**Waiter robot that brings a tray to the table**

**Who and why**
- A restaurant chain is short of runners. It will run the robots itself and pay for their repairs.
- A friendly white figure with a head and two arms carries a tray from kitchen to table and leaves once the tray is emptied.
- 100 robots a year.

**Serving**
- Payload 5 kg, for example six tumblers 66 mm wide.
- Flat tray area at least 380 × 230 mm, 700 to 900 mm above the floor. Guests or staff can lift the tray off by hand.
- The head turns at least 40° each way.

**Driving**
- Fixed routes through crowded rooms, where guests and bags often hide the walls. Floors may be marked, not cut.
- At least 0.5 m/s.
- 8 hours on a charge at 60 W average, on 24 V.
- Dry or mopped tile, sills up to 5 mm, access ramps up to 1:12. It must stay put on a ramp when switched off.

**Size and mass**
- At most 650 mm wide and 1.55 m tall.
- Turns on the spot within a 1.1 m circle, tray included.
- At most 50 kg empty, so that two people can lift it.

**Safety**
- Stops within 0.3 m from full speed, on a mopped floor too.
- Stops when it touches a person, and ahead of a stair.
- A latching stop button; no restart by itself.
- Stays upright under a 100 N shove at shoulder height.

**Environment and upkeep**
- Indoors, up to 35 °C. Spilled drinks must not reach the electrics.
- The chain's technicians work on site with hand tools. Battery, fuses and power electronics must be reachable without taking the figure apart.

**Maker**
- A small robot workshop that builds in short batches. It cannot carry steel moulds, and two fitters assemble each robot.

---

I start with the loads. At the brief's limits the robot weighs 50 kg and carries 5 kg, so 55 kg. On a 1:12 ramp that pulls with 55 × 9.81 / 12 = 45 N. The tray hangs well ahead of the body, so tipping and grip will shape the base more than motor power does.

**Keeping the drive on the floor**

The robot must turn on the spot, so two driven wheels sit on one axis under the middle, 460 mm apart. With a single castor 177 mm ahead, the tipping edge would run diagonally from castor to wheel, only 140 mm from the centre. Four castors at 158 mm to each side and 177 mm fore and aft put the front edge at 162 mm when they trail.

Six wheels on a rigid plate fail at the first sill, because the castors lift the drives. At the foot of a 1:12 ramp a drive wheel must drop about 7 mm below the line between the castors. Each wheel therefore rides on a trailing arm, 100 mm from pivot to axle, with 10 mm of travel each way. The spring is squeezed from 82 to 67 mm at 5 N/mm, which gives 75 N. The unit's own weight brings each tyre to about 95 N.

Braking lifts a trailing arm: with the floor 75 mm below the pivot, 0.75 of the brake force comes off the tyre. At a wet friction of 0.3, two tyres hold 2 × 0.3 × 95 / (1 + 0.75 × 0.3) = 47 N. That just covers the ramp's 45 N. A stiffer spring would grip better, but it would take load off the front castors, which keep the robot from pitching.

Climbing takes 45 × 0.075 / 2 = 1.7 N m a wheel. The 42 mm planetary gear motor gives 3.3 N m continuously and 5.5 N m for seconds, both set by its driver. A 150 mm wheel at 470°/s runs at 0.62 m/s. Spring-applied brakes hold the robot when it is off.

The tyre overhangs its bearings, so I keep its load off the gearbox. A stainless axle runs in two 6202 bearings in a milled arm. The outer bearing sees 95 × 44.5 / 11 = 384 N. The gearbox shaft slides in the axle's socket and transmits torque through a key. That key is 3 mm wide because the gearbox has it so, where DIN 6885 gives 2 mm for an 8 mm shaft.

**Arms that only hold**

I consider driven shoulders. They would hold the tray's moment all day and need brakes for a power cut, yet nothing in the job asks the arms to move. The arms are posed once and clamped.

With 5 kg standing over one palm, 390 mm ahead of the shoulder, the moment is 19 N m, or about 23 with tray and arm. Four M6 screws at 7 N m pull about 7 / (0.2 × 0.006) = 5.8 kN each. On an 18 mm radius at a friction of 0.15 they hold 63 N m. Two such screws on 20 mm hold 35 N m at the elbow, against about 17. Curved slots allow 8° each way to level the tray. The links are 10 × 28 mm aluminium, which 23 N m bends at about 18 MPa.

The tray rests on four cushions, and two pegs locate it. One peg sits in a slot, so the distance between the hands need not be exact. Thin force sensors under all four cushions are meant to tell when the tray is empty. Those in the palms are rings that let the pegs through. The two on each arm are wired in parallel, so that one lead carries both.

The shells could carry the arms, but formed ABS would creep under a standing load. Four 20 mm steel tubes with 1.5 mm walls, welded between a foot plate and a yoke, do it instead. A 100 N shove at the shoulders bends each tube with 25 N × 0.32 m = 8 N m, or about 14 MPa.

**A head that turns**

About 2 kg of shell at a radius of 0.13 m, brought to 60°/s in 0.1 s, needs at most 2 × 0.13² × 10.5 = 0.35 N m. A 2 N m hobby servo through 24:48 brass gears is rated at 1.3 N m at the neck. Two 6804 bearings, 61 mm apart, carry the head, and the wires climb through the hollow spindle. Travel is 45° each way, with a pin as the stop at 49°.

**Finding the way and feeling people**

A laser map alone loses its bearings when a crowd hides the walls. A magnetic tape stuck to the floor stays readable, so a track sensor steers and the scanner watches for obstacles through a dark slot window. Ultrasonic rangers help it. Two front drop sensors see the floor about 0.5 m ahead of the castors.

Safety edges sit low at the front and rear and round the slot, where the rim stands about 6 mm ahead of the shell. The edges and the stop button feed a relay that holds itself only after a reset. A watchdog cuts the drives 50 ms after the main board falls silent.

**Making a hundred a year**

The large skins are vacuum formed from ABS in front and rear halves, with 3° of draft and routed openings. That takes no steel moulds. Laminating them by hand would tie up the fitters. Small curved covers and hands are sintered in PA12 and painted, so they need no tool. Chassis, decks, links and brackets are laser cut, and bent where they need it; hubs, axles and housings are turned. Each process keeps its shapes simple: an inside bend radius of one sheet thickness on most bent parts, and pilots where a turned part must centre. Motors, wheels, castors, battery, sensors, screen and switches are bought.

**Wiring, assembly and repair**

The 6.5 kg battery lies low on the 4 mm steel chassis. Boards and computer fill the deck above. Cables climb through bushed holes, with slack at the swing arms. They part at two round plugs in the waist, under each shoulder cap and at each elbow.

The fitters build each drive on the bench, dowel it under the chassis, then add castors, decks and boards. The torso frame, torso front, arms, neck, torso back and head follow. The base halves go on after the head and come off without touching the torso: side covers off, then four screws a half. The rear hatch opens on battery and stop board, with breaker and fuses outside beside it.

**Check against the brief**

- Fixed routes on uncut floors: tape and track sensor; to be tested in a full room.
- Payload 5 kg: the clamps and links bear it, as worked out above; the nylon hands and forearm covers are to be load-tested.
- Tray: met, about 438 × 257 mm flat at 800 mm, lifting off its pegs.
- Leaving once the tray is empty: to be tested. A glass left at the front edge stands about 14 mm ahead of the palm cushions, so sensors under the forearm cushions alone would feel none of its weight. With one under each cushion, the four bear the whole tray between them, and an empty glass adds 0.11 × 9.81 = 1.1 N.
- Head: met, 45° each way.
- Speed: met, 0.62 m/s.
- Eight hours: met on paper, to be tested. 60 W × 8 h = 480 Wh, exactly 24 V × 20 Ah. That would leave no reserve for an ageing battery, so the pack has 25 Ah: 600 Wh, of which 80% is still 480.
- Size: met. 590 mm over the side discs, 1,394 mm tall, and a turning circle of about 0.97 m over the fingertips.
- Mass: estimated at 46 kg, to be weighed.
- Ramp: missed when wet, to be tested dry. At the mass limit only 2 N are left on wet tile, and a dip of 1 mm under the wheels uses them up. Stronger springs must add grip; their load has to be worked out together with the castors, which they relieve.
- Sill of 5 mm: at 51 kg with its load, the front castors need about 147 N from rest, which is all that the motors give at their peak. So it needs a run-up, the more so as wet tyres cannot pass that on. At the mass limit, with ballast, the castors would need about 160 N, more than the motors have, so the sill has to be worked out again with the stronger springs. To be tested.
- Stopping: 47 N on 55 kg takes 0.22 m, plus 0.03 m for the watchdog. The relay and the brakes take time to drop as well, and the 0.05 m left is gone in 0.08 s. So 0.3 m isn't shown on level wet floors until their delays are in the sum and a stop is measured. Missed down a 1:12 ramp, where only 2 N of wet grip is left to slow it, so it must creep there, at a speed to be worked out with the stronger springs.
- Stairs: ahead, the sensors look 0.5 m out, where it needs about 0.25 m and the brakes' delay. Backing at 0.15 m/s, the rear pair leads the castors by 34 mm, where it needs about 15 and the same delay. To be tested.
- Touch: missed. Feet and shins straight ahead and behind trip an edge, but the fingertips and tray reach a standing person some 170 mm before the front edges do, and the corners and flanks have none. There the robot stops only when motor current rises. Safety edges must also cover the corners and flanks and, carried by the hands, run round the fingertips and, below its grips, the tray, all within 650 mm and the 1.1 m circle. From full speed the robot still runs on for up to 0.22 m after a touch, and further while the brakes drop, so how hard it pushes is to be measured.
- Stop button and restart: met, by a latching button and a manual reset.
- 100 N shove: missed. With the load some 20 mm ahead of the axle, the rear castors lift at about 41 N. The front bracket's toe then catches the robot, and going over takes about 70 N m, where the shove brings nearly 100. Backward and sideways it falls short as well: empty, it leans about 8° before the rear toe or an outer tyre bears fully, which brings its weight some 0.05 m nearer to the edge, and 451 N × (0.24 − 0.05) m gives 86 N m at most. The castors must move outward, the bumpers and rear drop sensors with them, and ballast must lie low on the chassis, within 650 mm and 50 kg, which leaves about 4 kg for it. Both have to be worked out for every side, loaded and empty; they cost aisle room, wheel travel and an easy lift.
- Spills: a lip seal sheds them at the waist; to be tested. What it sheds runs down to the side covers, whose rims stand about 1.6 mm off the shell with no seal, so it can reach the light boards behind them. The rims must get seals.
- Heat: I estimate 104 °C at the motor bridge on its thermal pad, against a limit of 125. To be measured on the first robot.
- Repair access: met for battery, fuses and stop board. The motor drivers can be reached behind the side covers; the main board needs the front half of the base off too.

The model that follows doesn't have the changes that are still to be worked out: stronger springs, castors further out, ballast, the further safety edges, the side covers' seals and the creep speed on ramps. It isn't released before it has them all.

design.py (build123d, millimetres) builds the pieces and their assembly, and ends with product, the parts list, where each made piece names the folder of its shop programs. Its other words: bodies: what moves as one, the first standing still; joins: how the copies of a body hold; joints: a tree, each at 0 in the pose drawn; stops: copies that meet at the end of a range; couples: gears, screws, belts and cables; rolls: how it runs on the floor; springs: their two ends; cables: drawn only; order: each copy with the way it comes from, and how far; show: about six seconds of the product at work; along: threaded on before the wire is fixed; bends: pressed aside as the other moves; carries: the load of its use; yearly: how many are made in a year; spec: the ratings, loads, sizes and flows of such a product; drives: what moves each axis; tools: tool points with their payload. Part 1 of 5:

FILE: design.py
"""Tray-serving waiter robot: formed shells on a steel frame, two sprung drive wheels, posed arms and a turning head."""

import functools
import math
from bisect import bisect
from itertools import accumulate

from build123d import *


SIDES = (-1, 1)  # the robot's right, then its left
FRONT, BACK = -1, 1
WALL = 3  # formed shells
DRAFT = 3
BOND = 0.1  # glue line
SEAM = 0.2  # gap between the halves of a shell
RIB_T, RIB_W = 12, 8  # ribs that lie behind the seams, bonded into the front halves
CLEAR = {3: 3.4, 4: 4.5, 5: 5.5, 6: 6.6, 8: 9}
PRESS = 0.02  # dowels are so much larger than their holes
WASHER_T = {3: 0.5, 4: 0.8, 6: 1.6}  # ISO 7089
CLINCH_HOLE = 5.4  # for an M4 self-clinching nut
PITCH = {3: 0.5, 4: 0.7, 5: 0.8, 6: 1, 8: 1.25, 10: 1.5}

# Base shell. Rows: height, half width, depth to the front and to the back, fullness
BASE_ROWS = [(15, 250, 208, 208, 5.4), (41, 253, 223, 223, 5.4), (100, 258, 248, 248, 5.4), (170, 264, 264, 264, 5.2), (230, 270, 269, 269, 4.8),
             (285, 274, 265, 265, 4.3), (328, 277, 252, 252, 3.8), (358, 276, 235, 235, 3.4), (383, 269, 215, 216, 3.1), (400, 251, 198, 202, 3),
             (414, 223, 183, 193, 3.2), (429, 197, 171, 187, 3.5), (445, 182, 165, 185, 3.8), (470, 181, 164.5, 184.5, 3.8)]
SKIRT_Z, WAIST_Z = 41, 445
SLOT_Z, SLOT_W, SLOT_H = 301, 384, 64
SLOT_TRIM_W, SLOT_TRIM_LAP, SLOT_TRIM_H = 6, 2, 8  # the raised rim round the slot: a safety edge that stands ahead of the shell
RIM_LEAD, PLUG_WAY_D = (60, SLOT_Z - SLOT_H / 2), 9  # a hole that passes a lead with its plug on
SEAL_H, SEAL_PROUD, SEAL_SQUEEZE = 6, 1, 0.4  # the bead round the waist
WINDOW_T, WINDOW_LAP = 2, 12
HATCH_Y, HATCH_Z, HATCH_W, HATCH_H, HATCH_FLAT_W, HATCH_RAMP = 243, 214, 226, 236, 312, 22  # hatch for the battery and the lower deck, on a sunken flat of the back
HATCH_OPENING, HATCH_SCREWS, HATCH_FRAME_T, HATCH_PILOT = (190, 208), (208, 204), 8, 2.8
PORT_D, PORT_SPOTS = 16, [(-135, 305), (-135, 275), (135, 275), (135, 305)]  # control fuse, breaker, charge fuse and charge socket beside the hatch
RANGER_D, RANGER_L = 16, 20  # ultrasonic rangers
FRONT_RANGERS, REAR_RANGERS = [(x, 286) for x in (-110, 0, 110)], [(x, 232) for x in (-135, 135)]
SIDE_OPENING_Y, SIDE_OPENING_Z, SIDE_OPENING_R = 160, 320, 20  # behind each side cover, for the wheel and the boards

# Side covers: the rim and the flat face both lean outward at the top
RIM_X, RIM_LEAN, RIM_STEP = 167, 15, 4.6
FACE_X, FACE_LEAN = 264, 5
FACE_Z, FACE_D, DISC_D, DISC_T = 178, 388, 380, 2
RING_Z, RING_OD, RING_ID = 166, 184, 152
COVER_POST_Y, COVER_POST_Z, COVER_POST_L = 135, (140, 270), 30
MAGNET_D, MAGNET_T, MAGNET_R, KEEPER_D = 10, 3, 160, 24  # hold the white disc over the cover's screws
RING_BOARD_OD, RING_BOARD_ID, BOARD_T, LIGHT_LEAD = 200, 136, 1.6, (76, 200)

# Torso. Rows: height, half width, front, back, fullness in front and behind, fall in degrees toward the front and the back
TORSO_ROWS = [(365, 176.5, -160, 158, 3.8, 3.8, 0, 0), (450, 176.5, -160, 180, 3.8, 3.8, 0, 0), (520, 173, -164, 181, 4.1, 3.8, 0, 1),
              (600, 167, -167, 181, 4.4, 3.8, 0, 3), (720, 160, -162, 179, 4.8, 3.8, 0, 6), (850, 156, -147, 177, 5.2, 3.9, 1, 10),
              (930, 154, -131, 176, 5.4, 4, 3, 13), (995, 152, -112, 174, 5.5, 4, 6, 15), (1030, 150, -92, 172, 5.5, 4, 7, 15),
              (1052, 143, -60, 167, 5.5, 4, 6, 15), (1063, 131, -20, 159, 5.5, 4, 5, 15), (1066, 114, 15, 145, 5.5, 4, 5, 15)]
SEAM_LEAN = 11.5  # the seam between the halves runs up and back from the waist
TORSO_HEM = {FRONT: -41, BACK: -8}  # lower edges inside the base's collar, along the seam
BELLY_Y, BELLY_Z, CHEST_Z = -138, 597, 770
CREASE, CREASE_R = (-74, 1003), 8
BROW_Y, BROW_R, TOP_Z = -35, 25, 1030
RECESS_W, RECESS_R, CHEEK_R, FLOOR_R = 191, 24, 5.5, 2
PANEL_T, PANEL_W, PANEL_REAR_W, PANEL_LIP_Y, PANEL_LIP_H = 2, 202, 187, 116, 24
BADGE_Z, BADGE_D = 923, 92
BACK_Y, BACK_Z = 164, 535  # flat of the back
SCREEN_Z, SCREEN_BEZEL, SCREEN_CASE, SCREEN_SCREWS = 825, (210, 150, 8), (172, 112, 26), (192, 132)
POWER_Z, STOP_Z, SPEAKER_X, SPEAKER_Z = 715, 655, 68, 685
PUSH_XS = (0, -34, 34)  # power, reset and brake release
CAMERA_WINDOW = (100, 28)

# Head. Rows: height, half width, depth to the front and to the back, fullness in front
NECK_Y = 68
HEAD_ROWS = [(1084, 34, 90, 32, 1.45), (1120, 77, 112, 74, 1.63), (1150, 103, 127, 103, 1.78), (1185, 124, 139.5, 127, 1.92), (1215, 133, 143, 140, 1.98),
             (1250, 135, 144, 145, 2.04), (1300, 128, 140, 137, 2.2), (1335, 110, 118, 117, 2.1), (1365, 81, 84, 86, 2), (1385, 47, 47, 50, 2),
             (1392, 24, 24, 25, 2), (1394, 8, 8, 8, 2)]
HEAD_WALL, EAR_BOND, EAR_PLAY = 2.5, 0.2, 0.4  # an ear is bonded to the rear half, and the front half slides under it
CHIN_Z, JAW, NAPE_Z = 1099, (72, 1137), 1119
EAR_X, EAR_Z, EAR_D, EAR_T, EAR_DISC_D, EAR_BOARD_D = 128.5, 1236, 88, 5.5, 48, 78
VISOR_Y, VISOR_R, VISOR_T, VISOR_ARC = -19, 123, 3, 73
VISOR_Z, VISOR_RISE, VISOR_CORNERS = (1183, 1300), 8, (26, 14)
VISOR_SCREW_ANGLE, VISOR_SCREW_Z, VISOR_SEAT = 67, 1243, 3.15
EYE_DOTS, EYE_SIZE = [(12.5, 1237), (24, 1257), (35, 1257), (46, 1237)], 11  # angle from the front, height
SLEEVE_D, SLEEVE_FOOT_D, SLEEVE_TOP_Z = 74, 120, 1146
HEAD_WINDOW = [(50, 1182.2, 400), (112, 1190, 10), (118.7, 1205, 30), (118.7, 1301, 5.5)]  # the opening for the visor: x, z, corner radius

# Arms
SHOULDER_X, SHOULDER_Y, SHOULDER_Z = 210, 21, 975
UPPER_L, UPPER_SWING = 235, 23
FORE_L, TOE_IN, TOE_BEND = 233, 8.5, 64
BOSS_X, BOSS_SIZE, BOSS_DROP = 163, (104, 136), 8
CAP_R, CAP_SKIRT, STUB_D = 38, 20, 60
UPPER_ROWS = [(CAP_SKIRT, 34, 35), (60, 34.5, 35.5), (130, 32, 33.5), (190, 27.5, 30.5), (215, 26, 30)]  # along the arm, half width, half depth
FORE_ROWS = [(20, 26, 29), (60, 28, 31), (110, 29, 31.5), (180, 26.5, 28), (FORE_L, 24, 25)]
PALM_ROWS = [(0.5, 24, 25, 0), (25, 28, 24, 0), (55, 34, 21, 0), (85, 35, 18, 0), (106, 35, 14.5, 2), (120, 33, 10.5, 6)]  # and the centre's rise
FINGERS = [(-23.4, 54), (-7.8, 61), (7.8, 66), (23.4, 57)]  # across the palm, height of the tip: little finger first
FINGER_REACH, FINGER_R = 137, (7.5, 6.6)
THUMB = [(16, -30, 2), (35, -50, 11), (43, -72, 20), (42, -92, 25)]
ARMPIT_DROP = 11  # the arm cover's cradle under the hub ends so far below the shoulder's axis, in blunt edges inside the cap
ELBOW_D, ELBOW_W, ELBOW_CAP_D, ELBOW_CAP_T = 80, 57, 90, 7
COVER_WALL, PALM_WALL, PALM_HOLLOW, SOCKET_WALL, SOCKET_PLAY = 1.8, 2.2, 98, 3, 0.6

# Tray
TRAY_Y, TRAY_Z, TRAY_W, TRAY_D, TRAY_H, TRAY_R, TRAY_EDGE_R = -289.5, 796, 458, 277, 38, 34, 5
HANDLE_RUN, HANDLE_H, HANDLE_Z, HANDLE_CUTTER = 50, 15, 13, 40
LINER_T, CUSHION_T, CUSHION_D, PEG_D, PEG_SLOT = 1.5, 3, 26, 7, 24  # cushions, pegs and the slot for the right peg
FORE_REST, PALM_REST = 122, 70
PALM_WAY = (10.5, 4)  # for the palm sensor's lead: how far outboard of the peg, and diameter
GLASS_D, GLASS_H = 66, 70
GLASSES = [(-132, -196), (-111, -285), (-23, -196), (9, -279), (98, -208), (129, -277)]

# Chassis and decks
CHASSIS_Z, CHASSIS_T, CHASSIS_SIZE, CORNER_CUT = 108, 4, (452, 424), 40
DECK_T, DECK_SIZE, TOP_DECK_SIZE = 4, (472, 430), (270, 324)
PILLAR_GRID, PILLAR_L, PILLAR_AF, PILLAR_THREAD = (230, 210), 127, 14, 13
TAB_Y, THIN, STOUT = (120, 160), 2, 3
WAIST_WINDOW, TRIM_LIP = (130, 110, 15), 4  # for the cables to the torso
CHASSIS_TOP = CHASSIS_Z + CHASSIS_T
DECK_Z = CHASSIS_TOP + PILLAR_L
DECK_TOP = DECK_Z + DECK_T
TOP_DECK_Z = DECK_TOP + PILLAR_L
FOOT_Z = TOP_DECK_Z + DECK_T
CASTOR_GRID, CASTOR_H, CASTOR_D, CASTOR_W, CASTOR_HUB, CASTOR_TRAIL = (316, 354), 68, 50, 20, 25, 15  # they swing just clear of the skirt
CASTOR_STEM, CASTOR_CUP, CASTOR_RACE, CASTOR_LEG_D, CASTOR_THREAD = (10, 15), 4, (36, 8), 36, 18.5
CASTOR_LEG_L = CHASSIS_Z - CASTOR_H
BATTERY, BATTERY_Y, BATTERY_SCREWS, FOAM_T = (140, 280, 118), 66, (160, 110), 6
BATTERY_STOP, BATTERY_STOP_Z, BATTERY_STOP_SCREWS = (180, 30), 45, 162  # the bar behind the battery
BATTERY_WINDOW, EDGE_BREAK = (BATTERY[0] - 40, BATTERY[1] - 60, 15), 0.3  # in the chassis under the battery; its edges and the cable ways' are broken
BATTERY_BOX_H, BATTERY_BOX_END = BATTERY[2] + 1, BATTERY[1] / 2 + FOAM_T * 2 / 3
WAIST_LUG, LUG_W, LUG_H, LUG_DEPTH, LUG_SCREW_Y, LUG_EAR = (186, 135), 30, 20, 12, 151, 8  # the waist lug's length and its inner edge
BUMPER, BUMPER_Z, BUMPER_SCREW_X, BUMPER_LEAD_X = (250, 20, 35), 28, 105, 90  # the dark bar under the front edge
REAR_BUMPER_L, REAR_BUMPER_Y, REAR_BUMPER_Z, REAR_STEP_Z, REAR_FOOT_Z = 400, 241, 24, 39, 12  # it spans both castors and ends 20 behind the shell
TRACK_FACE_Y, TRACK_TOE_Y, TRACK_FOOT_Z, TRACK_FLANGE, TRACK_SCREWS = -211, -227, 10, (180, 37), [(-78, -186), (78, -186)]
TRACK_WEB_Y = TRACK_FACE_Y + DECK_T
TRACK_SENSOR, TRACK_SENSOR_Z, TRACK_SCREW_X, TRACK_SCREW_Z = (170, 26, 16), 34, 60, 42
DROP_SENSOR, DROP_AT, DROP_TILT, DROP_TOE, REAR_DROP_AT = (20, 24, 12), (150, -198), 35, 12, (104, 196)
DROP_BRACKET, DROP_HEAD, DROP_SCREWS = (24, 30, 66), 32, [(-6, 20), (6, 20)]  # width, foot and height; the tilted head

# Drives: z runs outboard along the axle from the swing arm's inner face, x toward the pivot
TRACK, WHEEL_D, WHEEL_W, TREAD = 460, 150, 30, 10
ARM_X, ARM_W, ARM_H, ARM_L, ARM_NOSE, ARM_SWING = 167, 38, 54, 100, 12, 5.7  # 10 mm of travel each way
AXLE_D, BEARING_D, BEARING_W, BEARING_Z = 15, 35, 11, 13  # 6202
AXLE_END, AXLE_THREAD, AXLE_SOCKET, SOCKET_LEAD_IN, SOCKET_FIT, PILOT_FIT = 74, 14, 20, 0.3, 0.05, 0.02  # the socket has more play than both pilots together
MOTOR_KEY, MOTOR_KEY_DEPTH, MOTOR_KEY_Z, MOTOR_KEYWAY_R, CHIP_ROOM = (3, 16), 1.8, 13, 5.4, (11.5, 2.5)  # DIN 6885 key, 3 wide as on the 8 mm shafts of such gearboxes
KEY, KEY_DEPTH, KEY_Z = (5, 25), 3, 57  # DIN 6885 key
LIP_D, CLIP_GROOVE, PILOT_DEPTH, ARM_THREAD, SEAT_D = 30, (37, 1.6), 2.5, 13, 25  # DIN 472 groove
FLANGE_D, FLANGE_T, FLANGE_PILOT, FLANGE_SCREW_R, FLANGE_ANGLES = 68, 5, 44, 29, (30, 150, 210, 330)
MOTOR_D, MOTOR_BOSS, MOTOR_PCD, MOTOR_SHAFT, GEARBOX_L, MOTOR_L, BRAKE_L, ENCODER_L = 42, 25, 32, 8, 50, 67, 25, 14
PIVOT_D, BUSH_D, STOP_R, FORK_GAP, FORK_ENDS, FORK_DROP = 10, 12, 36, 1.25, (-55, 16), 15
FORK_SCREWS, FORK_DOWELS, FORK_DOWEL_D = (-38, 0), (-48, 10), 4  # ahead of the pivot
FORK_SLOT = (6, FORK_DOWEL_D + 0.2)  # in the chassis: the front dowel locates a fork, the rear one only aims it
CENTRE_HOLE, PIVOT_PLAY = 2.5, 0.5  # the hole is for the tailstock
SPRING_D, SPRING_WIRE, SPRING_COILS, SPRING_FREE, SPRING_AT, SEAT_DEPTH = 24, 2.5, 8, 82, 23, 2  # 5 N/mm and 75 N; each tyre bears 95 N
GUARD_X, GUARD_W, GUARD_Y, GUARD_Z, GUARD_SCREWS = 152, 94, 84, 167, (48, 200)
GUIDE_D, GUIDE_L, GUIDE_THREAD, BUFFER_D, BUFFER_H = 15, 50, 12, 15, 10
SOCKET_DRILL = (MOTOR_SHAFT - 0.2, AXLE_SOCKET + 2)
AXLE_Z = WHEEL_D / 2
SPRING_Z = AXLE_Z + ARM_H / 2 - SEAT_DEPTH
FORK_W = ARM_W + 2 * FORK_GAP + 2 * CHASSIS_T

# Electrics on the lower deck: x and y of the middle, size, screws
MAIN_AT, MAIN_SIZE, MAIN_HOLES = (0, -85), (150, 100), (140, 90)
DRIVER_AT, DRIVER_SIZE, DRIVER_HOLES = (175, -45), (64, 48), (54, 38)
BRIDGE_AT, THERMAL_PAD, THERMAL_PAD_T = (-8, 0), (25, 25), 6.5  # the motor bridge on its driver board, and the soft pad that is squeezed between board and deck
SPACER_L, SCANNER_Y, SCANNER_HOLES, SCANNER_POST = 6, -178, (56, 56), 40
STOP_BOARD_AT, STOP_BOARD_SIZE, STOP_BOARD_HOLES = (0, 162), (140, 80), [(x, y) for x in (-65, 0, 65) for y in (-35, 35)]  # right behind the hatch
MODULES = {"Computer": (0, 50, 120, 100, 36), "Computer converter": (-175, 50, 56, 50, 22), "Logic converter": (175, 50, 56, 50, 22)}
MAIN_PLUGS = {"right rear ranger": (-58, 41), "stop board": (-38, 41), "computer": (-19, 41), "torso": (3, 41), "supply": (30, 41), "left rear ranger": (58, 41),
              "right driver": (-66, 14), "left driver": (66, 14), "right ring": (-66, -14), "left ring": (66, -14), "right ranger": (-55, -41), "right drop sensor": (-38, -41),
              "track sensor": (-19, -41), "left drop sensor": (19, -41), "middle ranger": (38, -41), "left ranger": (55, -41), "right rear drop sensor": (-58, 31),
              "left rear drop sensor": (58, 31)}
STOP_PLUGS = {"battery": (-58, 14), "right driver": (-50, -30), "left driver": (-37, -30), "right brake": (-22, -29), "left brake": (-12, -29), "main board": (17, -31),
              "front edge": (40, -31), "slot edge": (52, -31), "ports": (-14, 31), "back": (18, 29), "converters": (40, 29), "rear edge": (54, 31)}
DRIVER_PLUGS, PLUG_H = {"supply": (15, 16), "control": (-9, 17), "motor": (0, -16)}, 8
WAIST_PLUGS, WAIST_PLUG_Y, WAIST_PLUG_H, WAIST_SOCKET_L = {"Back": (-30, 20), "Torso": (30, 16)}, 117, 36, 14  # round keyed connectors in the upper deck: x and thread
LEAD_PLUG, SERVO_PLUG = (14, 6, 4), (28, 10, 4)  # keyed in-line connectors, mated
SHOULDER_PLUG_AT, ELBOW_PLUG_AT, SERVO_PLUG_Z, RIM_PLUG_AT = 30, -15, 880, (72, -185)
MODULE_EAR = 7
DECK_WAYS, CHASSIS_WAYS, WAY_D = [(-110, -30), (110, -30)], [(-32, -105), (32, -105), (-112, 146), (112, 146)], 32  # holes for cables

# Torso frame
POST, POST_WALL, POST_X, POST_Y, POST_TOP = 20, 1.5, 110, (-16, 62), 1015
FOOT_SIZE, FOOT_Y, FOOT_BOLTS = (256, 166), 15, (180, 140)
YOKE_Y, YOKE_DROP, YOKE_WINDOW, NUT_RING = (-26, 100), 90, (150, 26, -2), (52, 22, 6)
BRACKET_Z, BRACKET_H, BRACKET_LEG, BRACKET_SCREW_X = {FRONT: (640, 900), BACK: (575, 975)}, 26, 120, 80
BLOCK_SIZE = (22, 36, 8)  # bonded inside the torso's front, which is screwed on from behind
CAMERA, CAMERA_SCREW_X, CAMERA_SLOT, STRAP_SCREW_X = (90, 25, 25), 22.5, (80, 16), 59
POWER_D, STOP_D = 19, 22
YOKE_TOP, YOKE_X = TOP_Z - WALL, POST_X + POST / 2 + CHASSIS_T

# Arm joints
HUB_D, HUB_PILOT, HUB_BORE, HUB_HOLE, HUB_SCREW_R, HUB_SPIGOT, LINK_HEAD, ARM_TRIM = 48, 20, 14, 8, 18, 8, 50, 8
LINK_T, LINK_W, LINK_IN_HAND, KNUCKLE_D, LOCK_R, LID_SCREW_R, ELBOW_PIN = 10, 28, 62, 60, 20, 18, 8
UPPER_SCREWS, FORE_SCREWS, HAND_SCREWS, WELL_FLOOR, LID_FLOOR, SENSOR_T = (70, 160), (80, 190), (28, 50), 3, 4, 0.5
ELBOW_OPEN = 90 + UPPER_SWING

# Neck: z runs up from the yoke
HOUSING_D, HOUSING_H, HOUSING_PILOT, HOUSING_SCREW_R = 48, 80, 30, 20
HOUSING_ANGLES, SPINDLE_ANGLES = (85, 215, 330), (90, 210, 330)  # the housing's first two screw heads stop the gear's pin at 49 degrees each way
SPINDLE_D, NECK_BEARING_D, NECK_BEARING_W, NECK_BEARING_Z = 20, 32, 7, (6, 67)  # 6804
SPINDLE_Z, SPINDLE_BORE, SPINDLE_HEAD_D, SPINDLE_SCREW_R, COLLAR_D = (-28, 123), 12.1, 34, 13, 23.5
HOUSING_THREAD, SPINDLE_THREAD, SPINDLE_FLAT, SPLINE_ROOT, SPLINE_TEETH, SPLINE_PLAY = 10, 11, 9, 5.4, 25, 0.06
MODULE, GEAR_TEETH, PINION_TEETH, GEAR_Z, GEAR_W, BACKLASH = 1, 48, 24, -19, 8, 0.08
GEAR_BOSS_D, GEAR_SET_Z, GEAR_PIN_D, GEAR_PIN_R, GEAR_PIN_ANGLE, NECK_TURN = 42, -23.5, 5, 17, 150, 45
SERVO_CASE, SERVO_HOLES, SERVO_X, SERVO_Z, SPLINE_D, SPLINE_TOP = (40.4, 20), (49.5, 10), -10.1, -31, 5.9, 15.4
SERVO_BRACKET, SERVO_FEET, SERVO_EAR = (84, 44), 110, 2.5
SERVO_Y = -MODULE * (GEAR_TEETH + PINION_TEETH) / 2

# Inside the head
BULKHEAD_Y, BULKHEAD_T, FRAME_Y, FRAME_H, FRAME_SCREWS = -26, 5, -48, 44, (196, 30)
FACE_BOARD, FACE_BOARD_Y, FACE_BOARD_Z, FACE_SCREWS = (180, 44), -86, 1245, [(-56, -12), (56, -12)]
FACE_PLUGS, EAR_BOARD_Z, EAR_LEAD_Y, EAR_WAY_D = {"main": (0, -15), "right ear": (-30, -15), "left ear": (30, -15)}, 0.3, 30, 12
HEAD_FOOT_Z, HEAD_FOOT_HOLE = YOKE_TOP + SPINDLE_Z[1], 12.5


def sin(angle):
    return math.sin(math.radians(angle))


def cos(angle):
    return math.cos(math.radians(angle))


def tan(angle):
    return math.tan(math.radians(angle))


def facing(origin, way, x_dir=None):
    """A place whose z axis points along way."""
    return Location(Plane(origin, x_dir, way) if x_dir else Plane(origin, z_dir=way))


def on_back(x, z, y=BACK_Y):
    return facing((x, y, z), (0, 1, 0), (-1, 0, 0))


def on_chest(z):
    return facing((0, BELLY_Y + (z - CHEST_Z) * CHEST_WAY.X / CHEST_WAY.Y, z), (0, -CHEST_WAY.Y, CHEST_WAY.X), (1, 0, 0))


def on_visor(angle, z, radius=VISOR_R):
    return facing((radius * sin(angle), VISOR_Y - radius * cos(angle), z), (sin(angle), -cos(angle), 0), (cos(angle), sin(angle), 0))


def corners(width, depth, x=0, y=0):
    return [(x + i * width / 2, y + k * depth / 2) for i in SIDES for k in SIDES]


def polar(radius, angles):
    return [(radius * cos(a), radius * sin(a)) for a in angles]


def shifted(points, by):
    """An open polyline moved to its left."""
    ways = [(Vector(b) - Vector(a)).normalized() for a, b in zip(points, points[1:])]
    lefts = [Vector(-w.Y, w.X) for w in (ways[0], *ways, ways[-1])]
    return [tuple(Vector(p) + (a + b) * (by / (1 + a.dot(b))))[:2] for p, a, b in zip(points, lefts, lefts[1:])]


def outline(points):
    """A face through corners (x, y) or (x, y, radius)."""
    face = Face(Wire.make_polygon([(x, y, 0) for x, y, *_ in points]))
    for x, y, *radius in points:
        if radius and radius[0]:
            face = face.fillet_2d(radius[0], [face.vertices().sort_by_distance((x, y, 0))[0]])
    return face if face.normal_at().Z > 0 else -face


def strip(points, thickness, radii=None):
    """The section of a bent sheet: one face runs through the points, the metal lies to their left. Inside radius: one thickness."""
    turns = [(Vector(b) - Vector(a)).cross(Vector(c) - Vector(b)).Z > 0 for a, b, c in zip(points, points[1:], points[2:])]
    radii = radii or [thickness] * len(turns)
    near = [0, *(r + thickness * left for r, left in zip(radii, turns)), 0]
    far = [0, *(r + thickness * (not left) for r, left in zip(radii, turns)), 0]
    return outline([(*p, r) for p, r in zip(points, near)] + [(*p, r) for p, r in zip(shifted(points, thickness), far)][::-1])


def even(rows, count):
    """Rows at even steps, on curves that pass through the given ones and never overshoot them."""
    steps = [math.hypot(b[0] - a[0], max(abs(v - u) for u, v in zip(a[1:3], b[1:3]))) for a, b in zip(rows, rows[1:])]
    rates = [[(v - u) / h for u, v in zip(a, b)] for a, b, h in zip(rows, rows[1:], steps)]
    slopes = [rates[0], *([2 * p * q / (p + q) if p * q > 0 else 0 for p, q in zip(a, b)] for a, b in zip(rates, rates[1:])), rates[-1]]
    run, out = [0, *accumulate(steps)], []
    for i in range(count):
        s = i * run[-1] / (count - 1)
        k = min(bisect(run, s), len(steps)) - 1
        t, h = (s - run[k]) / steps[k], steps[k]
        out.append([(1 + 2 * t) * (1 - t) ** 2 * a + t * (1 - t) ** 2 * h * p + t * t * (3 - 2 * t) * b + t * t * (t - 1) * h * q
                    for a, b, p, q in zip(rows[k], rows[k + 1], slopes[k], slopes[k + 1])])
    return out


def arch(side, z, half_width, depth, fullness, seam_y=0, fall=0, count=26):
    """Points at even steps round one half of a shell, from seam to seam and one step past each."""
    fine = []
    for k in range(241):
        c, s = cos(0.75 * k), sin(0.75 * k)
        r = (abs(c) ** fullness + abs(s) ** fullness) ** (-1 / fullness)
        out = depth * r * s
        fine.append(Vector(side * (half_width - out * tan(DRAFT)) * r * c, seam_y + side * out, z - out * tan(fall)))
    run = [0, *accumulate((b - a).length for a, b in zip(fine, fine[1:]))]
    spots = [(bisect(run, s := run[-1] * k / count) - 1, s) for k in range(1, count)]
    ring = [fine[0], *(fine[i] + (fine[i + 1] - fine[i]) * ((s - run[i]) / (run[i + 1] - run[i])) for i, s in spots), fine[-1]]
    return [2 * ring[0] - ring[1], *ring, 2 * ring[-1] - ring[-2]]


def skin(rings, inset, capped=False):
    """A smooth solid through rings of points, its surface inset square to itself. capped: the last ring is a closed end of the shell."""
    wires, last = [], len(rings) - 1
    for i, ring in enumerate(rings):
        below, above, end = rings[max(i - 1, 0)], rings[min(i + 1, last)], len(ring) - 1
        points = [p - (ring[min(k + 1, end)] - ring[max(k - 1, 0)]).cross(above[k] - below[k]).normalized() * inset for k, p in enumerate(ring)]
        if i in (0, last):
            up = (ring[end // 2] - ring[0]).cross(ring[end] - ring[0]).normalized()
            flat = Plane(ring[0] - up * inset if capped and i else points[end // 2], z_dir=up)
            points = [p.project_to_plane(flat) for p in points]
        wires.append(Wire([Edge.make_spline(points, parameters=list(range(end + 1))), Edge.make_line(points[-1], points[0])]))
    return Solid.make_loft(wires)


def limb(rows, wall=0, count=9):
    """A limb of oval section along -y, through rows (along, half width, half height, rise of the centre)."""
    planes = [(Plane((0, -along, rise[0] if rise else 0), (1, 0, 0), (0, -1, 0)), w - wall, h - wall) for along, w, h, *rise in even(rows, count)]
    return Solid.make_loft([plane * Wire([Edge.make_ellipse(w, h)]) for plane, w, h in planes])


def finger(points, root_r, tip_r):
    path = Edge.make_spline([Vector(p) for p in points])
    down = Vector(0, 0, 1).cross(path % 0)
    rings = [Wire.make_circle(root_r + (tip_r - root_r) * k / 8, Plane(path @ (k / 8), down.cross(path % (k / 8)), path % (k / 8))) for k in range(9)]
    solid = Solid.make_loft(rings)
    return solid.fillet(0.85 * tip_r, solid.faces().filter_by(GeomType.PLANE).sort_by_distance(points[-1])[0].edges())


def leaning(x, lean, z):
    """A plane on the robot's left that passes x at the skirt and leans outward; its origin lies at height z, its x axis points back."""
    return Plane((x + (z - SKIRT_Z) * tan(lean), 0, z), (0, 1, 0), (cos(lean), 0, -sin(lean)))


COVER_RIM, COVER_FACE = leaning(RIM_X, RIM_LEAN, FACE_Z), leaning(FACE_X, FACE_LEAN, FACE_Z)
COVER_POSTS = [Location(leaning(FACE_X, FACE_LEAN, z)) * Pos(side * COVER_POST_Y, 0) for z in COVER_POST_Z for side in SIDES]
MAGNETS = [Location(COVER_FACE) * Pos(*p) for p in polar(MAGNET_R, (90, 210, 330))]
RING_CENTRE = Location(leaning(FACE_X, FACE_LEAN, RING_Z))
IN_COVER = Location(COVER_RIM).inverse()
TORSO = Location((0, 0, WAIST_Z), (-SEAM_LEAN, 0, 0))
IN_TORSO = TORSO.inverse()
CHEST_WAY = (Vector(CREASE) - Vector(BELLY_Y, CHEST_Z)).normalized()
BADGE = on_chest(BADGE_Z) * Pos(0, 0, PANEL_T + BOND)
TORSO_SCREWS = [on_back(x * BRACKET_SCREW_X, z) for z in BRACKET_Z[BACK] for x in SIDES]
PORTS = [on_back(x, z, HATCH_Y) for x, z in PORT_SPOTS]
PUSHES = [on_back(x, POWER_Z) for x in PUSH_XS]
ELBOW_Y, ELBOW_Z = SHOULDER_Y - UPPER_L * sin(UPPER_SWING), SHOULDER_Z - UPPER_L * cos(UPPER_SWING)
FORE_X = TOE_BEND * tan(TOE_IN) - LINK_T / 2  # where the forearm's line passes the elbow
REST_H = TRAY_Z - ELBOW_Z - CUSHION_T
FLOOR_LINE = [(BELLY_Y, BELLY_Z - 60), (BELLY_Y, CHEST_Z), CREASE, (BROW_Y, TOP_Z), (BACK_Y + 20, TOP_Z)]


# Base shells

@functools.cache
def base_body(side, inset):
    body = skin([arch(side, z, half_width, front if side == FRONT else back, fullness)
                 for z, half_width, front, back, fullness in even(BASE_ROWS, 34)], inset)
    if side == FRONT:
        return body
    x, clear = HATCH_FLAT_W / 2, HATCH_Y + 100 * tan(HATCH_RAMP)
    flat = shifted([(-x - 100, clear), (-x, HATCH_Y), (x, HATCH_Y), (x + 100, clear)], -inset)
    return body.cut(Solid.extrude(outline([(*p, r) for p, r in zip(flat, (0, 12 + inset, 12 + inset, 0))]), (0, 0, WAIST_Z))).solid()


def side_opening(side):
    """One half of the opening behind a side cover. It runs out past the seam and the skirt."""
    near, far, low = -side * 15, side * SIDE_OPENING_Y, SKIRT_Z - 15
    return Plane.YZ * outline([(near, low), (far, low), (far, SIDE_OPENING_Z, SIDE_OPENING_R), (near, SIDE_OPENING_Z)])


def base_shell(side):
    with BuildPart() as shell:
        add(base_body(side, 0))
        with Locations((0, side * (300 + SEAM) / 2, (SKIRT_Z + WAIST_Z) / 2)):  # a seam down each side
            Box(600, 300, WAIST_Z - SKIRT_Z, mode=Mode.INTERSECT)
        add(base_body(side, WALL), mode=Mode.SUBTRACT)
        extrude(side_opening(side), 300, both=True, mode=Mode.SUBTRACT)
    return shell.part


def make_base_front():
    with BuildPart() as shell:
        add(base_shell(FRONT))
        with BuildSketch(Plane.XZ), Locations((0, SLOT_Z)):
            SlotOverall(SLOT_W, SLOT_H)
        extrude(amount=300, mode=Mode.SUBTRACT)
    return shell.part


def make_base_rear():
    with BuildPart() as shell:
        add(base_shell(BACK))
        with BuildSketch(Plane.XZ.offset(-HATCH_Y)):
            with Locations((0, HATCH_Z)):
                RectangleRounded(*HATCH_OPENING, 8)
            with Locations(*corners(*HATCH_SCREWS, y=HATCH_Z)):
                Circle(2)
            with Locations(*REAR_RANGERS):
                Circle(RANGER_D / 2 + BOND)
            with Locations(*PORT_SPOTS):
                Circle(PORT_D / 2 + 0.15)
        extrude(amount=2 * WALL, mode=Mode.SUBTRACT)
    return shell.part


def make_slot_window():
    with BuildPart() as window:
        add(base_body(FRONT, WALL + BOND))
        with Locations((0, -200, SLOT_Z)):
            Box(SLOT_W + 2 * WINDOW_LAP, 200, SLOT_H + 2 * WINDOW_LAP, mode=Mode.INTERSECT)
        add(base_body(FRONT, WALL + BOND + WINDOW_T), mode=Mode.SUBTRACT)
        with BuildSketch(Plane.XZ):
            with Locations(*FRONT_RANGERS):
                Circle(RANGER_D / 2 + BOND)
            with Locations(RIM_LEAD):
                Circle(PLUG_WAY_D / 2)
        extrude(amount=300, mode=Mode.SUBTRACT)
    return window.part


def make_slot_trim():
    """An L section that covers the slot's cut edge. An upright obstacle meets it before the shell, and opens the stop circuit."""
    def ring(outer, inner):
        return Plane.XZ * Pos(0, SLOT_Z) * (SlotOverall(SLOT_W + 2 * outer, SLOT_H + 2 * outer) - SlotOverall(SLOT_W + 2 * inner, SLOT_H + 2 * inner))

    whole, lap = ring(SLOT_TRIM_LAP, SLOT_TRIM_LAP - SLOT_TRIM_W), ring(2 * SLOT_TRIM_LAP, -2 * BOND)
    with BuildPart() as edge:
        extrude(lap, 300)
        add(base_body(FRONT, -BOND), mode=Mode.INTERSECT)
    with BuildPart() as trim:
        extrude(whole, 300)
        add(base_body(FRONT, -SLOT_TRIM_H), mode=Mode.INTERSECT)
        add(base_body(FRONT, WALL - 1), mode=Mode.SUBTRACT)
        add(edge.part, mode=Mode.SUBTRACT)
    return trim.part


def girth(body, side, z, out=0, count=16):
    """Points round one half of a shell at height z, from its left end to its right or back, moved outward."""
    edge = body.split(Plane.XY.offset(z), Keep.BOTTOM).faces().sort_by(Axis.Z)[-1].edges().sort_by(SortBy.LENGTH)[-1]
    fine = sorted((p for k in range(801) if side * (p := edge @ (k / 800)).Y > 0), key=lambda p: math.atan2(side * p.Y, side * p.X))
    points = [fine[round((k + 0.5) * (len(fine) - 1) / count)] for k in range(count)]
    return [Vector(p.X, p.Y) + Vector(p.X, p.Y).normalized() * out for p in points]


def waist_seal(half):
    """Sticks on the collar of one half of the base, and comes off with it; its lip presses on the torso and sheds what runs down outward."""
    def loop(body, z, out):
        points = [p for side in SIDES for p in girth(body(side, 0), side, WAIST_Z, out)]
        return Pos(0, 0, z) * Wire([Edge.make_spline(points, periodic=True, parameters=list(range(len(points) + 1)))])

    bead = [loop(base_body, BOND, SEAL_PROUD), loop(base_body, SEAL_H / 2, SEAL_PROUD), loop(torso_skin, SEAL_H, SEAL_PROUD)]
    lip = Face(loop(torso_skin, 0, -SEAL_SQUEEZE))
    with BuildPart() as seal:
        add(Solid.make_loft(bead, ruled=True))
        extrude(lip, 2 * SEAL_H, both=True, mode=Mode.SUBTRACT)
        split(bisect_by=Plane((0, half * SEAM / 2, 0), z_dir=(0, half, 0)))
    return seal.part


def seam_rib(halves, centre, angles):
    """A flat rib behind a seam that lies in the XZ plane. Its edge fits inside both halves, as seen from a centre (x, z) at these angles."""
    points = []
    for angle in angles:
        way = Vector(cos(angle), 0, sin(angle))
        rays = [Axis((centre[0], side * RIB_T / 2, centre[1]), way) for side in SIDES]
        reach = min(max((p - ray.position).dot(way) for p, _ in half.find_intersection_points(ray)) for ray, half in zip(rays, halves))
        points.append((centre[0] + reach * way.X, centre[1] + reach * way.Z))
    with BuildPart() as rib:
        with BuildSketch():
            with BuildLine():
                fit, free = Spline(*points), Spline(*shifted(points, RIB_W))
                Line(fit @ 0, free @ 0)
                Line(fit @ 1, free @ 1)
            make_face()
        extrude(amount=RIB_T / 2, both=True)
    return rib.part


def make_base_rib():
    return seam_rib([base_body(side, WALL + BOND) for side in SIDES], (150, 300), range(12, 76, 4))


def make_hatch():
    with BuildPart() as hatch:
        with BuildSketch():
            RectangleRounded(HATCH_W, HATCH_H, 10)
            with Locations(*corners(*HATCH_SCREWS)):
                Circle(2, mode=Mode.SUBTRACT)
        extrude(amount=WALL)
    return hatch.part


def make_hatch_frame():
    with BuildPart() as frame:
        with BuildSketch():
            RectangleRounded(HATCH_W, HATCH_H - 4, 10)
            RectangleRounded(*HATCH_OPENING, 8, mode=Mode.SUBTRACT)
            with Locations(*corners(*HATCH_SCREWS)):
                Circle(HATCH_PILOT / 2, mode=Mode.SUBTRACT)
        extrude(amount=HATCH_FRAME_T)
    return frame.part


@functools.cache
def cover_body(inset):
    """The side cover's dish: from a rim that follows the base shell to the round flat face."""
    edge = base_body(BACK, -RIM_STEP).split(COVER_RIM, Keep.BOTTOM).faces().filter_by(COVER_RIM).edges().sort_by(SortBy.LENGTH)[-1]
    fine = sorted((p for k in range(401) if (p := edge @ (k / 400)).Y > 0 and p.Z > SKIRT_Z - 20), key=lambda p: math.atan2(p.Z - FACE_Z, p.Y))
    half = [COVER_RIM.to_local_coords(fine[round(k * (len(fine) - 1) / 13.5)]) for k in range(14)]
    rim = half + [Vector(-p.X, p.Y, 0) for p in half[::-1]]
    face = [(IN_COVER * Location(COVER_FACE) * Pos(*p)).position for p in polar(FACE_D / 2, [-56 + 292 * k / 27 for k in range(28)])]
    rings = []
    for angle in (2, 10, 20, 30, 40, 50, 60, 70):
        inward, out = (cos(10) - cos(angle)) / (cos(10) - cos(70)), (sin(angle) - sin(10)) / (sin(70) - sin(10))
        inward = 0.85 * inward + 0.15 * out
        rings.append([Vector(a.X + (b.X - a.X) * inward, a.Y + (b.Y - a.Y) * inward, b.Z * out) for a, b in zip(rim, face)])
    return skin(rings, inset, capped=True)


def cover_hem():
    """What is trimmed off the cover's lower edge to bring it level with the skirt."""
    low, high = [(IN_COVER * Location(leaning(x, lean, SKIRT_Z))).position.Y for x, lean in ((RIM_X, RIM_LEAN), (FACE_X, FACE_LEAN))]
    return outline([(-250, low - 40), (250, low - 40), (250, low - 12), (188, high, 120), (-188, high, 120), (-250, low - 12)])


def light_slots():
    with BuildSketch() as slots:
        for start in (45, 165, 285):
            SlotArc(CenterArc((0, 0), (RING_OD + RING_ID) / 4, start + 50, 110), (RING_OD - RING_ID) / 2 - 4)
    return slots.sketch


def make_side_cover():
    with BuildPart() as cover:
        add(cover_body(0))
        split(bisect_by=Plane.XY)
        add(cover_body(WALL), mode=Mode.SUBTRACT)
        extrude(cover_hem(), 200, both=True, mode=Mode.SUBTRACT)
        extrude(Pos(0, (IN_COVER * RING_CENTRE).position.Y) * light_slots(), 200, mode=Mode.SUBTRACT)
        with Locations(*[IN_COVER * post for post in COVER_POSTS]):
            CounterSinkHole(CLEAR[4] / 2, 4.5, 2 * WALL, 90)
        with Locations(*[IN_COVER * magnet for magnet in MAGNETS]):
            Cylinder(MAGNET_D / 2 + 0.5, 4 * WALL, mode=Mode.SUBTRACT)
    return cover.part


def make_side_disc():
    with BuildPart() as disc:
        with BuildSketch():
            Circle(DISC_D / 2)
            with Locations((0, (SKIRT_Z + 1 - FACE_Z) / cos(FACE_LEAN))):
                Rectangle(DISC_D, DISC_D, align=(Align.CENTER, Align.MAX), mode=Mode.SUBTRACT)
            with Locations((0, (RING_Z - FACE_Z) / cos(FACE_LEAN))):
                Circle(RING_OD / 2 + 0.2, mode=Mode.SUBTRACT)
        extrude(amount=DISC_T)
    return disc.part


def washer(outer, inner, thickness):
    with BuildPart() as ring:
        with BuildSketch():
            Circle(outer / 2)
            if inner:
                Circle(inner / 2, mode=Mode.SUBTRACT)
        extrude(amount=thickness)
    return ring.part


def make_keeper():
    return washer(KEEPER_D, 0, THIN)


def make_light_ring():
    return washer(RING_OD, RING_ID, DISC_T)


def make_centre_disc():
    return washer(RING_ID - 0.4, 0, DISC_T)


# Torso shells

def recess(inset):
    """The channel for the black panels, from the belly up over the shoulders."""
    radii = [0, BROW_R - inset, CREASE_R - inset, BROW_R - inset, 0]
    floor = outline([(*p, r) for p, r in zip(shifted(FLOOR_LINE, -inset), radii)] + [(BACK_Y + 20, 1150), (-260, 1150), (-260, BELLY_Z - 60)])
    sill = (IN_TORSO * Pos(0, BELLY_Y, BELLY_Z)).position
    half, low = RECESS_W / 2 + inset, sill.Z - sill.Y * tan(DRAFT) - inset
    plans = [Plane.XZ.offset(depth) * outline([(half + (grow := depth * tan(DRAFT)), low - grow, RECESS_R + inset + grow), (half + grow, 800),
                                               (-half - grow, 800), (-half - grow, low - grow, RECESS_R + inset + grow)]) for depth in (-60, 280)]
    walls = Solid.make_loft([plan.outer_wire() for plan in plans], ruled=True)
    return (Solid.extrude(Plane.YZ.offset(-150) * floor, (300, 0, 0)) & (TORSO * walls)).solid()


@functools.cache
def torso_skin(side, inset):
    rings = []
    for z, half_width, front, back, n_front, n_back, fall_front, fall_back in even(TORSO_ROWS, 46):
        seam_y = (z - WAIST_Z) * tan(SEAM_LEAN)
        depth, fullness, fall = (seam_y - front, n_front, fall_front) if side == FRONT else (back - seam_y, n_back, fall_back)
        rings.append(arch(side, z, half_width, depth, fullness, seam_y, fall, 22))
    return skin(rings, inset, capped=True)


@functools.cache
def torso_body(side, inset):
    """One half of the torso in its own frame, whose XZ plane is the seam."""
    body = torso_skin(side, inset)
    if side == FRONT:
        body = body.cut(recess(inset)).solid()
        lofted = body.faces().filter_by(GeomType.BSPLINE).sort_by(SortBy.AREA)[-1]
        cheeks = [e for f in (lofted, body.faces().filter_by(GeomType.PLANE).sort_by(Axis.Z)[-2:]) for e in f.edges()
                  if abs((e @ 0.5).X) < RECESS_W / 2 + 20 and (e @ 0.5).Z > BELLY_Z - 20 and (IN_TORSO * Pos(e @ 0.5)).position.Y < 0]
        body = body.fillet(CHEEK_R - inset, cheeks)
        floor = [f for f in body.faces() if f.geom_type != GeomType.BSPLINE and abs(f.center().X) < 1 and f.center().Z > BELLY_Z + 10]
        body = body.fillet(FLOOR_R + inset, [e for f in floor for e in f.edges() if abs((e @ 0.5).X) > RECESS_W / 4 or (e @ 0.5).Z < BELLY_Z + 5])
    else:
        flat = shifted([(BACK_Y + 30, BACK_Z - 80), (BACK_Y, BACK_Z), (BACK_Y, 1100)], inset)
        body = body.cut(Solid.extrude(Plane.YZ.offset(-200) * outline([*flat, (BACK_Y + 30, 1100)]), (400, 0, 0))).solid()
    return body.transform_shape(Matrix(IN_TORSO.wrapped.Transformation()))


def torso_shell(side):
    with BuildPart() as shell:
        add(torso_body(side, 0))
        with Locations((0, side * (300 + SEAM) / 2, TORSO_HEM[side] + 400)):  # a seam up each flank
            Box(400, 300, 800, mode=Mode.INTERSECT)
        add(torso_body(side, WALL), mode=Mode.SUBTRACT)
    return shell.part


def torso_holes(side):
    """Round holes of one half: place on the outer face, diameter."""
    if side == FRONT:
        holes = [(facing((way * (BOSS_X - 14), SHOULDER_Y, SHOULDER_Z), (way, 0, 0)), HUB_D + 2) for way in SIDES] + [(Pos(0, NECK_Y, TOP_Z), HOUSING_D + 2)]
    else:
        grille = [(way * SPEAKER_X + x, SPEAKER_Z + z) for way in SIDES for x, z in [(0, 0), *polar(13, range(0, 360, 60))]]
        holes = [*((place, POWER_D + 0.3) for place in PUSHES), (on_back(0, STOP_Z), STOP_D + 0.3), *((on_back(*p), 6) for p in grille), *((place, CLEAR[5]) for place in TORSO_SCREWS),
                 *((on_back(*p), CLEAR[3]) for p in corners(*SCREEN_SCREWS, y=SCREEN_Z))]
    return [(IN_TORSO * place, d) for place, d in holes]


def torso_window(side):
    """The opening for the camera or the screen, square to the seam."""
    y, z, width, height = (BELLY_Y, BRACKET_Z[FRONT][0], *CAMERA_WINDOW) if side == FRONT else (BACK_Y, SCREEN_Z, SCREEN_CASE[0] + 6, SCREEN_CASE[1] + 4)
    centre = (IN_TORSO * Pos(0, y, z)).position
    return Plane(centre, (1, 0, 0), (0, side, 0)) * outline([(x, z, 6) for x, z in (corners(width, height)[k] for k in (0, 1, 3, 2))])


def torso_half(side):
    with BuildPart() as shell:
        add(torso_shell(side))
        extrude(torso_window(side), 30, both=True, mode=Mode.SUBTRACT)
        for place, d in torso_holes(side):
            with Locations(place):
                Cylinder(d / 2, 24, mode=Mode.SUBTRACT)
    return shell.part


def make_torso_front():
    return torso_half(FRONT)


def make_torso_rear():
    return torso_half(BACK)


def make_torso_rib():
    return seam_rib([torso_body(side, WALL + BOND) for side in SIDES], (-300, 300), [-30.5, *range(-26, 31, 4), 32, 33.5, 34.5])


def make_shell_block():
    with BuildPart() as block:
        with BuildSketch():
            RectangleRounded(*BLOCK_SIZE[:2], 3)
            Circle(2.5, mode=Mode.SUBTRACT)
        extrude(amount=BLOCK_SIZE[2])
    return block.part


def make_belly_panel():
    with BuildPart() as panel:
        extrude(outline([(-PANEL_W / 2, 3, 34), (PANEL_W / 2, 3, 34), (PANEL_W / 2, CHEST_Z - BELLY_Z), (-PANEL_W / 2, CHEST_Z - BELLY_Z)]), PANEL_T)
    return panel.part

def make_chest_panel():
    start = tuple(Vector(BELLY_Y, CHEST_Z) + CHEST_WAY * 0.6)[:2]
    line = shifted([start, CREASE, (BROW_Y, TOP_Z), (PANEL_LIP_Y, TOP_Z), (PANEL_LIP_Y + PANEL_LIP_H * tan(SEAM_LEAN), TOP_Z + PANEL_LIP_H)], BOND)
    plan = [(PANEL_W / 2, BELLY_Y - 10), (PANEL_W / 2, BROW_Y + 15), (PANEL_REAR_W / 2, PANEL_LIP_Y - 10), (PANEL_REAR_W / 2, PANEL_LIP_Y + 10)]
    with BuildPart() as panel:
        extrude(Plane.YZ * strip(line, PANEL_T, [CREASE_R + BOND, BROW_R + BOND, 3]), PANEL_W, both=True)
        extrude(outline(plan + [(-x, y) for x, y in plan[::-1]]), 1100, mode=Mode.INTERSECT)
        with Locations((0, NECK_Y, TOP_Z)):
            Cylinder(HOUSING_D / 2 + 2, 20, mode=Mode.SUBTRACT)
    return panel.part


def make_badge():
    return washer(BADGE_D, 0, PANEL_T)


def shoulder_boss():
    with BuildPart() as boss:
        with BuildSketch(Plane.YZ.offset(BOSS_X)), Locations((SHOULDER_Y, SHOULDER_Z - BOSS_DROP)):
            Ellipse(BOSS_SIZE[0] / 2, BOSS_SIZE[1] / 2)
        extrude(amount=-45)
        fillet(boss.faces().sort_by(Axis.X)[-1].edges(), 9)
        with BuildSketch(Plane.YZ.offset(BOSS_X - WALL)), Locations((SHOULDER_Y, SHOULDER_Z - BOSS_DROP)):
            Ellipse(BOSS_SIZE[0] / 2 - 9, BOSS_SIZE[1] / 2 - 9)
        extrude(amount=-45, mode=Mode.SUBTRACT)
        with BuildSketch(Plane.YZ.offset(BOSS_X)), Locations((SHOULDER_Y, SHOULDER_Z)):
            Circle(HUB_D / 2 + 1)
        extrude(amount=-2 * WALL, mode=Mode.SUBTRACT)
        add(torso_skin(FRONT, -BOND), mode=Mode.SUBTRACT)
    return boss.part


def mirrored(part):
    with BuildPart() as other:
        add(part)
        mirror(about=Plane.YZ, mode=Mode.REPLACE)
    return other.part


def make_left_shoulder_boss():
    return shoulder_boss()


def make_right_shoulder_boss():
    return mirrored(shoulder_boss())


# Head and neck covers

@functools.cache
def head_body(side, inset):
    rings = [arch(side, z, half_width, front if side == FRONT else back, fullness if side == FRONT else 2, count=18)
             for z, half_width, front, back, fullness in even(HEAD_ROWS, 28)]
    body = skin(rings, inset, capped=True)
    for way in SIDES:
        body = body.split(Plane((way * (EAR_X - inset), 0, 0), z_dir=(-way * cos(DRAFT), -side * sin(DRAFT), 0))).solid()
    return body.split(Plane((0, 0, HEAD_ROWS[-1][0] - inset), z_dir=(0, -side * sin(DRAFT), -cos(DRAFT)))).solid()


def head_hem(side):
    """What is trimmed off below: the jaw line in front, the nape behind."""
    tip = (0, CHIN_Z - 3, 12) if side == FRONT else (0, NAPE_Z - 3, 90)
    return outline([(-140, 1060), (140, 1060), (140, JAW[1]), (*JAW, 20), tip, (-JAW[0], JAW[1], 20), (-140, JAW[1])])


def head_window():
    return outline(HEAD_WINDOW + [(-x, z, r) for x, z, r in HEAD_WINDOW[::-1]])


def head_half(side):
    with BuildPart() as shell:
        add(head_body(side, 0))
        split(bisect_by=Plane((0, side * SEAM / 2, 0), z_dir=(0, side, 0)))  # a seam over the crown from ear to ear
        add(head_body(side, HEAD_WALL), mode=Mode.SUBTRACT)
        extrude(Plane.XZ * head_hem(side), 200, both=True, mode=Mode.SUBTRACT)
        if side == FRONT:
            extrude(Plane.XZ * head_window(), 200, mode=Mode.SUBTRACT)
        else:
            with BuildSketch(Plane.YZ), Locations((EAR_LEAD_Y, EAR_Z)):
                Circle(EAR_WAY_D / 2)  # the ear's lead is drawn out here and plugged onto its board
            extrude(amount=200, both=True, mode=Mode.SUBTRACT)
    return shell.part


def make_head_front():
    return head_half(FRONT)


def make_head_rear():
    return head_half(BACK)


def make_head_rib():
    return seam_rib([head_body(side, HEAD_WALL + BOND) for side in SIDES], (0, 1250), range(20, 161, 7))


def make_visor():
    with BuildPart() as visor:
        with BuildSketch(Plane((0, VISOR_Y, 0), (-sin(VISOR_ARC), -cos(VISOR_ARC), 0), (-cos(VISOR_ARC), sin(VISOR_ARC), 0))):
            with Locations((VISOR_R - VISOR_T, VISOR_Z[0] - 10)):
                Rectangle(VISOR_T, VISOR_Z[1] - VISOR_Z[0] + 10, align=Align.MIN)
        revolve(axis=Axis((0, VISOR_Y, 0), (0, 0, 1)), revolution_arc=2 * VISOR_ARC)
        split(bisect_by=Plane((0, VISOR_Y - VISOR_R, VISOR_Z[0]), z_dir=(0, -sin(VISOR_RISE), cos(VISOR_RISE))))
        for radius, low in zip(VISOR_CORNERS, (True, False)):
            fillet([e for e in visor.edges().filter_by(GeomType.LINE) if e.length < 2 * VISOR_T and (e.center().Z < VISOR_SCREW_Z) == low
                    and abs(e.center().X) > (VISOR_R - VISOR_T) * sin(VISOR_ARC)], radius)
        with Locations(*EYES):
            Box(EYE_SIZE + 0.3, EYE_SIZE + 0.3, 4 * VISOR_T, mode=Mode.SUBTRACT)
        with Locations(*VISOR_SCREWS):
            Cylinder(CLEAR[4] / 2, 4 * VISOR_T, mode=Mode.SUBTRACT)
    return visor.part


EYES = [on_visor(side * angle, z) for side in SIDES for angle, z in EYE_DOTS]
VISOR_SCREWS = [on_visor(side * VISOR_SCREW_ANGLE, VISOR_SCREW_Z) for side in SIDES]


def make_eye_dot():
    """A light plug that is set into the visor in front of one of the face board's LEDs."""
    with BuildPart() as dot:
        with BuildSketch():
            RectangleRounded(EYE_SIZE, EYE_SIZE, 0.5)
        extrude(amount=VISOR_T)
    return dot.part


def turned(points):
    """A body of revolution about z, from its section's corners (radius, z) or (radius, z, fillet)."""
    with BuildPart() as body:
        revolve(Plane.XZ * outline(points))
    return body.part


def make_ear_ring():
    out, board, disc = EAR_D / 2, EAR_BOARD_D / 2 + BOND, EAR_DISC_D / 2 + BOND
    with BuildPart() as ring:
        add(turned([(out, -4), (out, EAR_T, 2.5), (disc, EAR_T), (disc, EAR_T - 1.2), (disc - 2, EAR_T - 1.2), (disc - 2, 3.2), (board - 2, 3.2),
                    (board - 2, EAR_BOARD_Z + 1), (board, EAR_BOARD_Z + 1), (board, -4)]))
        seat = [(50, EAR_BOND - 50 * tan(DRAFT)), (1, EAR_BOND - tan(DRAFT)), (0, EAR_PLAY), (-50, EAR_PLAY - 50 * tan(DRAFT))]
        extrude(Plane.XZ * outline([(-50, -10), (50, -10), *seat]), 50, both=True, mode=Mode.SUBTRACT)
    return ring.part


def make_ear_disc():
    return washer(EAR_DISC_D, 0, PANEL_T)


def make_neck_sleeve():
    out, foot, top = SLEEVE_D / 2, SLEEVE_FOOT_D / 2, SLEEVE_TOP_Z - TOP_Z - PANEL_T
    with BuildPart() as sleeve:
        add(turned([(out - 2, 0), (foot, 0), (foot, 1.5), (out, 9, 10), (out, top), (out - 2, top)]))
        split(bisect_by=Plane((0, PANEL_LIP_Y - NECK_Y - 5, 0), z_dir=(0, -1, 0)))
    return sleeve.part


# Arm covers and hands: x points outboard, the limb runs along -y

def add_screw_wells(body, alongs, face_x):
    """Counterbored bosses from the inboard wall, which are screwed to the link."""
    with BuildPart() as wells:
        with BuildSketch(Plane.YZ.offset(face_x)), Locations(*[(-along, 0) for along in alongs]):
            Circle(6.5)
        extrude(amount=-50)
        add(body, mode=Mode.INTERSECT)
    add(wells.part)
    drill_wells(alongs, face_x)


def drill_wells(alongs, face_x):
    for along in alongs:
        add(Solid.make_cylinder(CLEAR[4] / 2, 10, Plane((face_x + 1, -along, 0), z_dir=(-1, 0, 0))), mode=Mode.SUBTRACT)
        add(Solid.make_cylinder(4, 50, Plane((face_x - WELL_FLOOR, -along, 0), z_dir=(-1, 0, 0))), mode=Mode.SUBTRACT)


def shoulder_dome():
    """The ball on top of the arm with its stub toward the torso, hollow, with a groove for the arm cover's barbs."""
    stub, room = SHOULDER_X - BOSS_X - 1, CAP_R - COVER_WALL
    with BuildPart() as dome:
        revolve(outline([(0, BOND - CAP_SKIRT), (CAP_R, BOND - CAP_SKIRT, 1.2), (CAP_R, CAP_R - 1, CAP_R - 1), (0, CAP_R - 1)]), Axis.Y)
        with BuildSketch(Plane.YZ.offset(-5)):
            Circle(STUB_D / 2)
        extrude(amount=5 - stub)
        revolve(outline([(0, -STUB_D), (room, -STUB_D), (room, -8.8), (room + 0.8, -8), (room + 0.8, -6), (room, -4.8), (room, room - 1, room - 1), (0, room - 1)]),
                Axis.Y, mode=Mode.SUBTRACT)
        with BuildSketch(Plane.YZ):
            Circle(HUB_D / 2 + 1)
        extrude(amount=-stub, mode=Mode.SUBTRACT)
    return dome.part


def armpit(play):
    """The part of the dome under the hub: it stays on the arm cover, so that the cap can be lifted off."""
    return Pos(-STUB_D, -STUB_D, -HUB_D / 2 - 0.5 - play) * Solid.make_box(STUB_D, STUB_D, HUB_D + 1 + 2 * play)


def make_shoulder_cap():
    """Snaps onto the arm cover on ramps of 45 degrees, and pulls off along the arm to reach the shoulder's screws."""
    with BuildPart() as cap:
        add(shoulder_dome())
        add(armpit(0), mode=Mode.SUBTRACT)
    return cap.part


def make_upper_arm_cover():
    neck = CAP_R - COVER_WALL - 0.2
    with BuildPart() as barbs:
        revolve(outline([(neck - 3.6, -CAP_SKIRT - 3), (neck - 2.6, -CAP_SKIRT - 3), (neck, -CAP_SKIRT), (neck, -8.8), (neck + 0.8, -8), (neck + 0.8, -7.2), (neck, -5.2), (neck, -3),
                         (neck - 1.6, -3), (neck - 1.6, 3 - CAP_SKIRT), (neck - 3.6, 2 - CAP_SKIRT)]), Axis.Y)
        Box(2 * CAP_R, 2 * CAP_SKIRT, LINK_HEAD + 6, mode=Mode.SUBTRACT)
    with BuildPart() as under_hub:
        add(shoulder_dome())
        add(armpit(-0.3), mode=Mode.INTERSECT)
        split(bisect_by=Plane.XZ.offset(ARMPIT_DROP))
        with BuildSketch(Plane.YZ.offset(-CAP_R)):
            Circle(STUB_D / 2 - 1)
            Circle(HUB_D / 2 + 1, mode=Mode.SUBTRACT)
            Rectangle(STUB_D, 24, align=(Align.MAX, Align.CENTER), mode=Mode.INTERSECT)
        extrude(amount=7)
    with BuildPart() as cover:
        add(limb(UPPER_ROWS))
        add(under_hub.part)
        add(limb(UPPER_ROWS, COVER_WALL), mode=Mode.SUBTRACT)
        add(barbs.part)
        with BuildSketch(Plane.YZ):
            Circle(HUB_D / 2 + 1)
        extrude(amount=-CAP_R, mode=Mode.SUBTRACT)
        with Locations(Location((0, -UPPER_L, 0), (0, 90, 0))):
            Cylinder(ELBOW_D / 2 + 0.5, 100, mode=Mode.SUBTRACT)
        add_screw_wells(limb(UPPER_ROWS, COVER_WALL / 2), UPPER_SCREWS, 0)
    return cover.part


def forearm_cover():
    with BuildPart() as cover:
        add(limb(FORE_ROWS))
        with Locations((0, -FORE_REST, REST_H - SENSOR_T)):
            Cylinder(CUSHION_D / 2 + 1, 15, align=(Align.CENTER, Align.CENTER, Align.MAX))
        add(limb(FORE_ROWS, COVER_WALL), mode=Mode.SUBTRACT)
        with Locations((0, -FORE_REST, REST_H)):
            Cylinder(PLUG_WAY_D / 2, 24, mode=Mode.SUBTRACT)  # for the tray sensor's lead and plug
        with Locations(Rot(0, 0, TOE_IN) * Rot(0, 90, 0)):
            Cylinder(ELBOW_D / 2 + 0.5, 100, mode=Mode.SUBTRACT)
        add_screw_wells(limb(FORE_ROWS, COVER_WALL / 2), FORE_SCREWS, -LINK_T / 2)
    return cover.part


def make_left_forearm_cover():
    return forearm_cover()


def make_right_forearm_cover():
    return mirrored(forearm_cover())
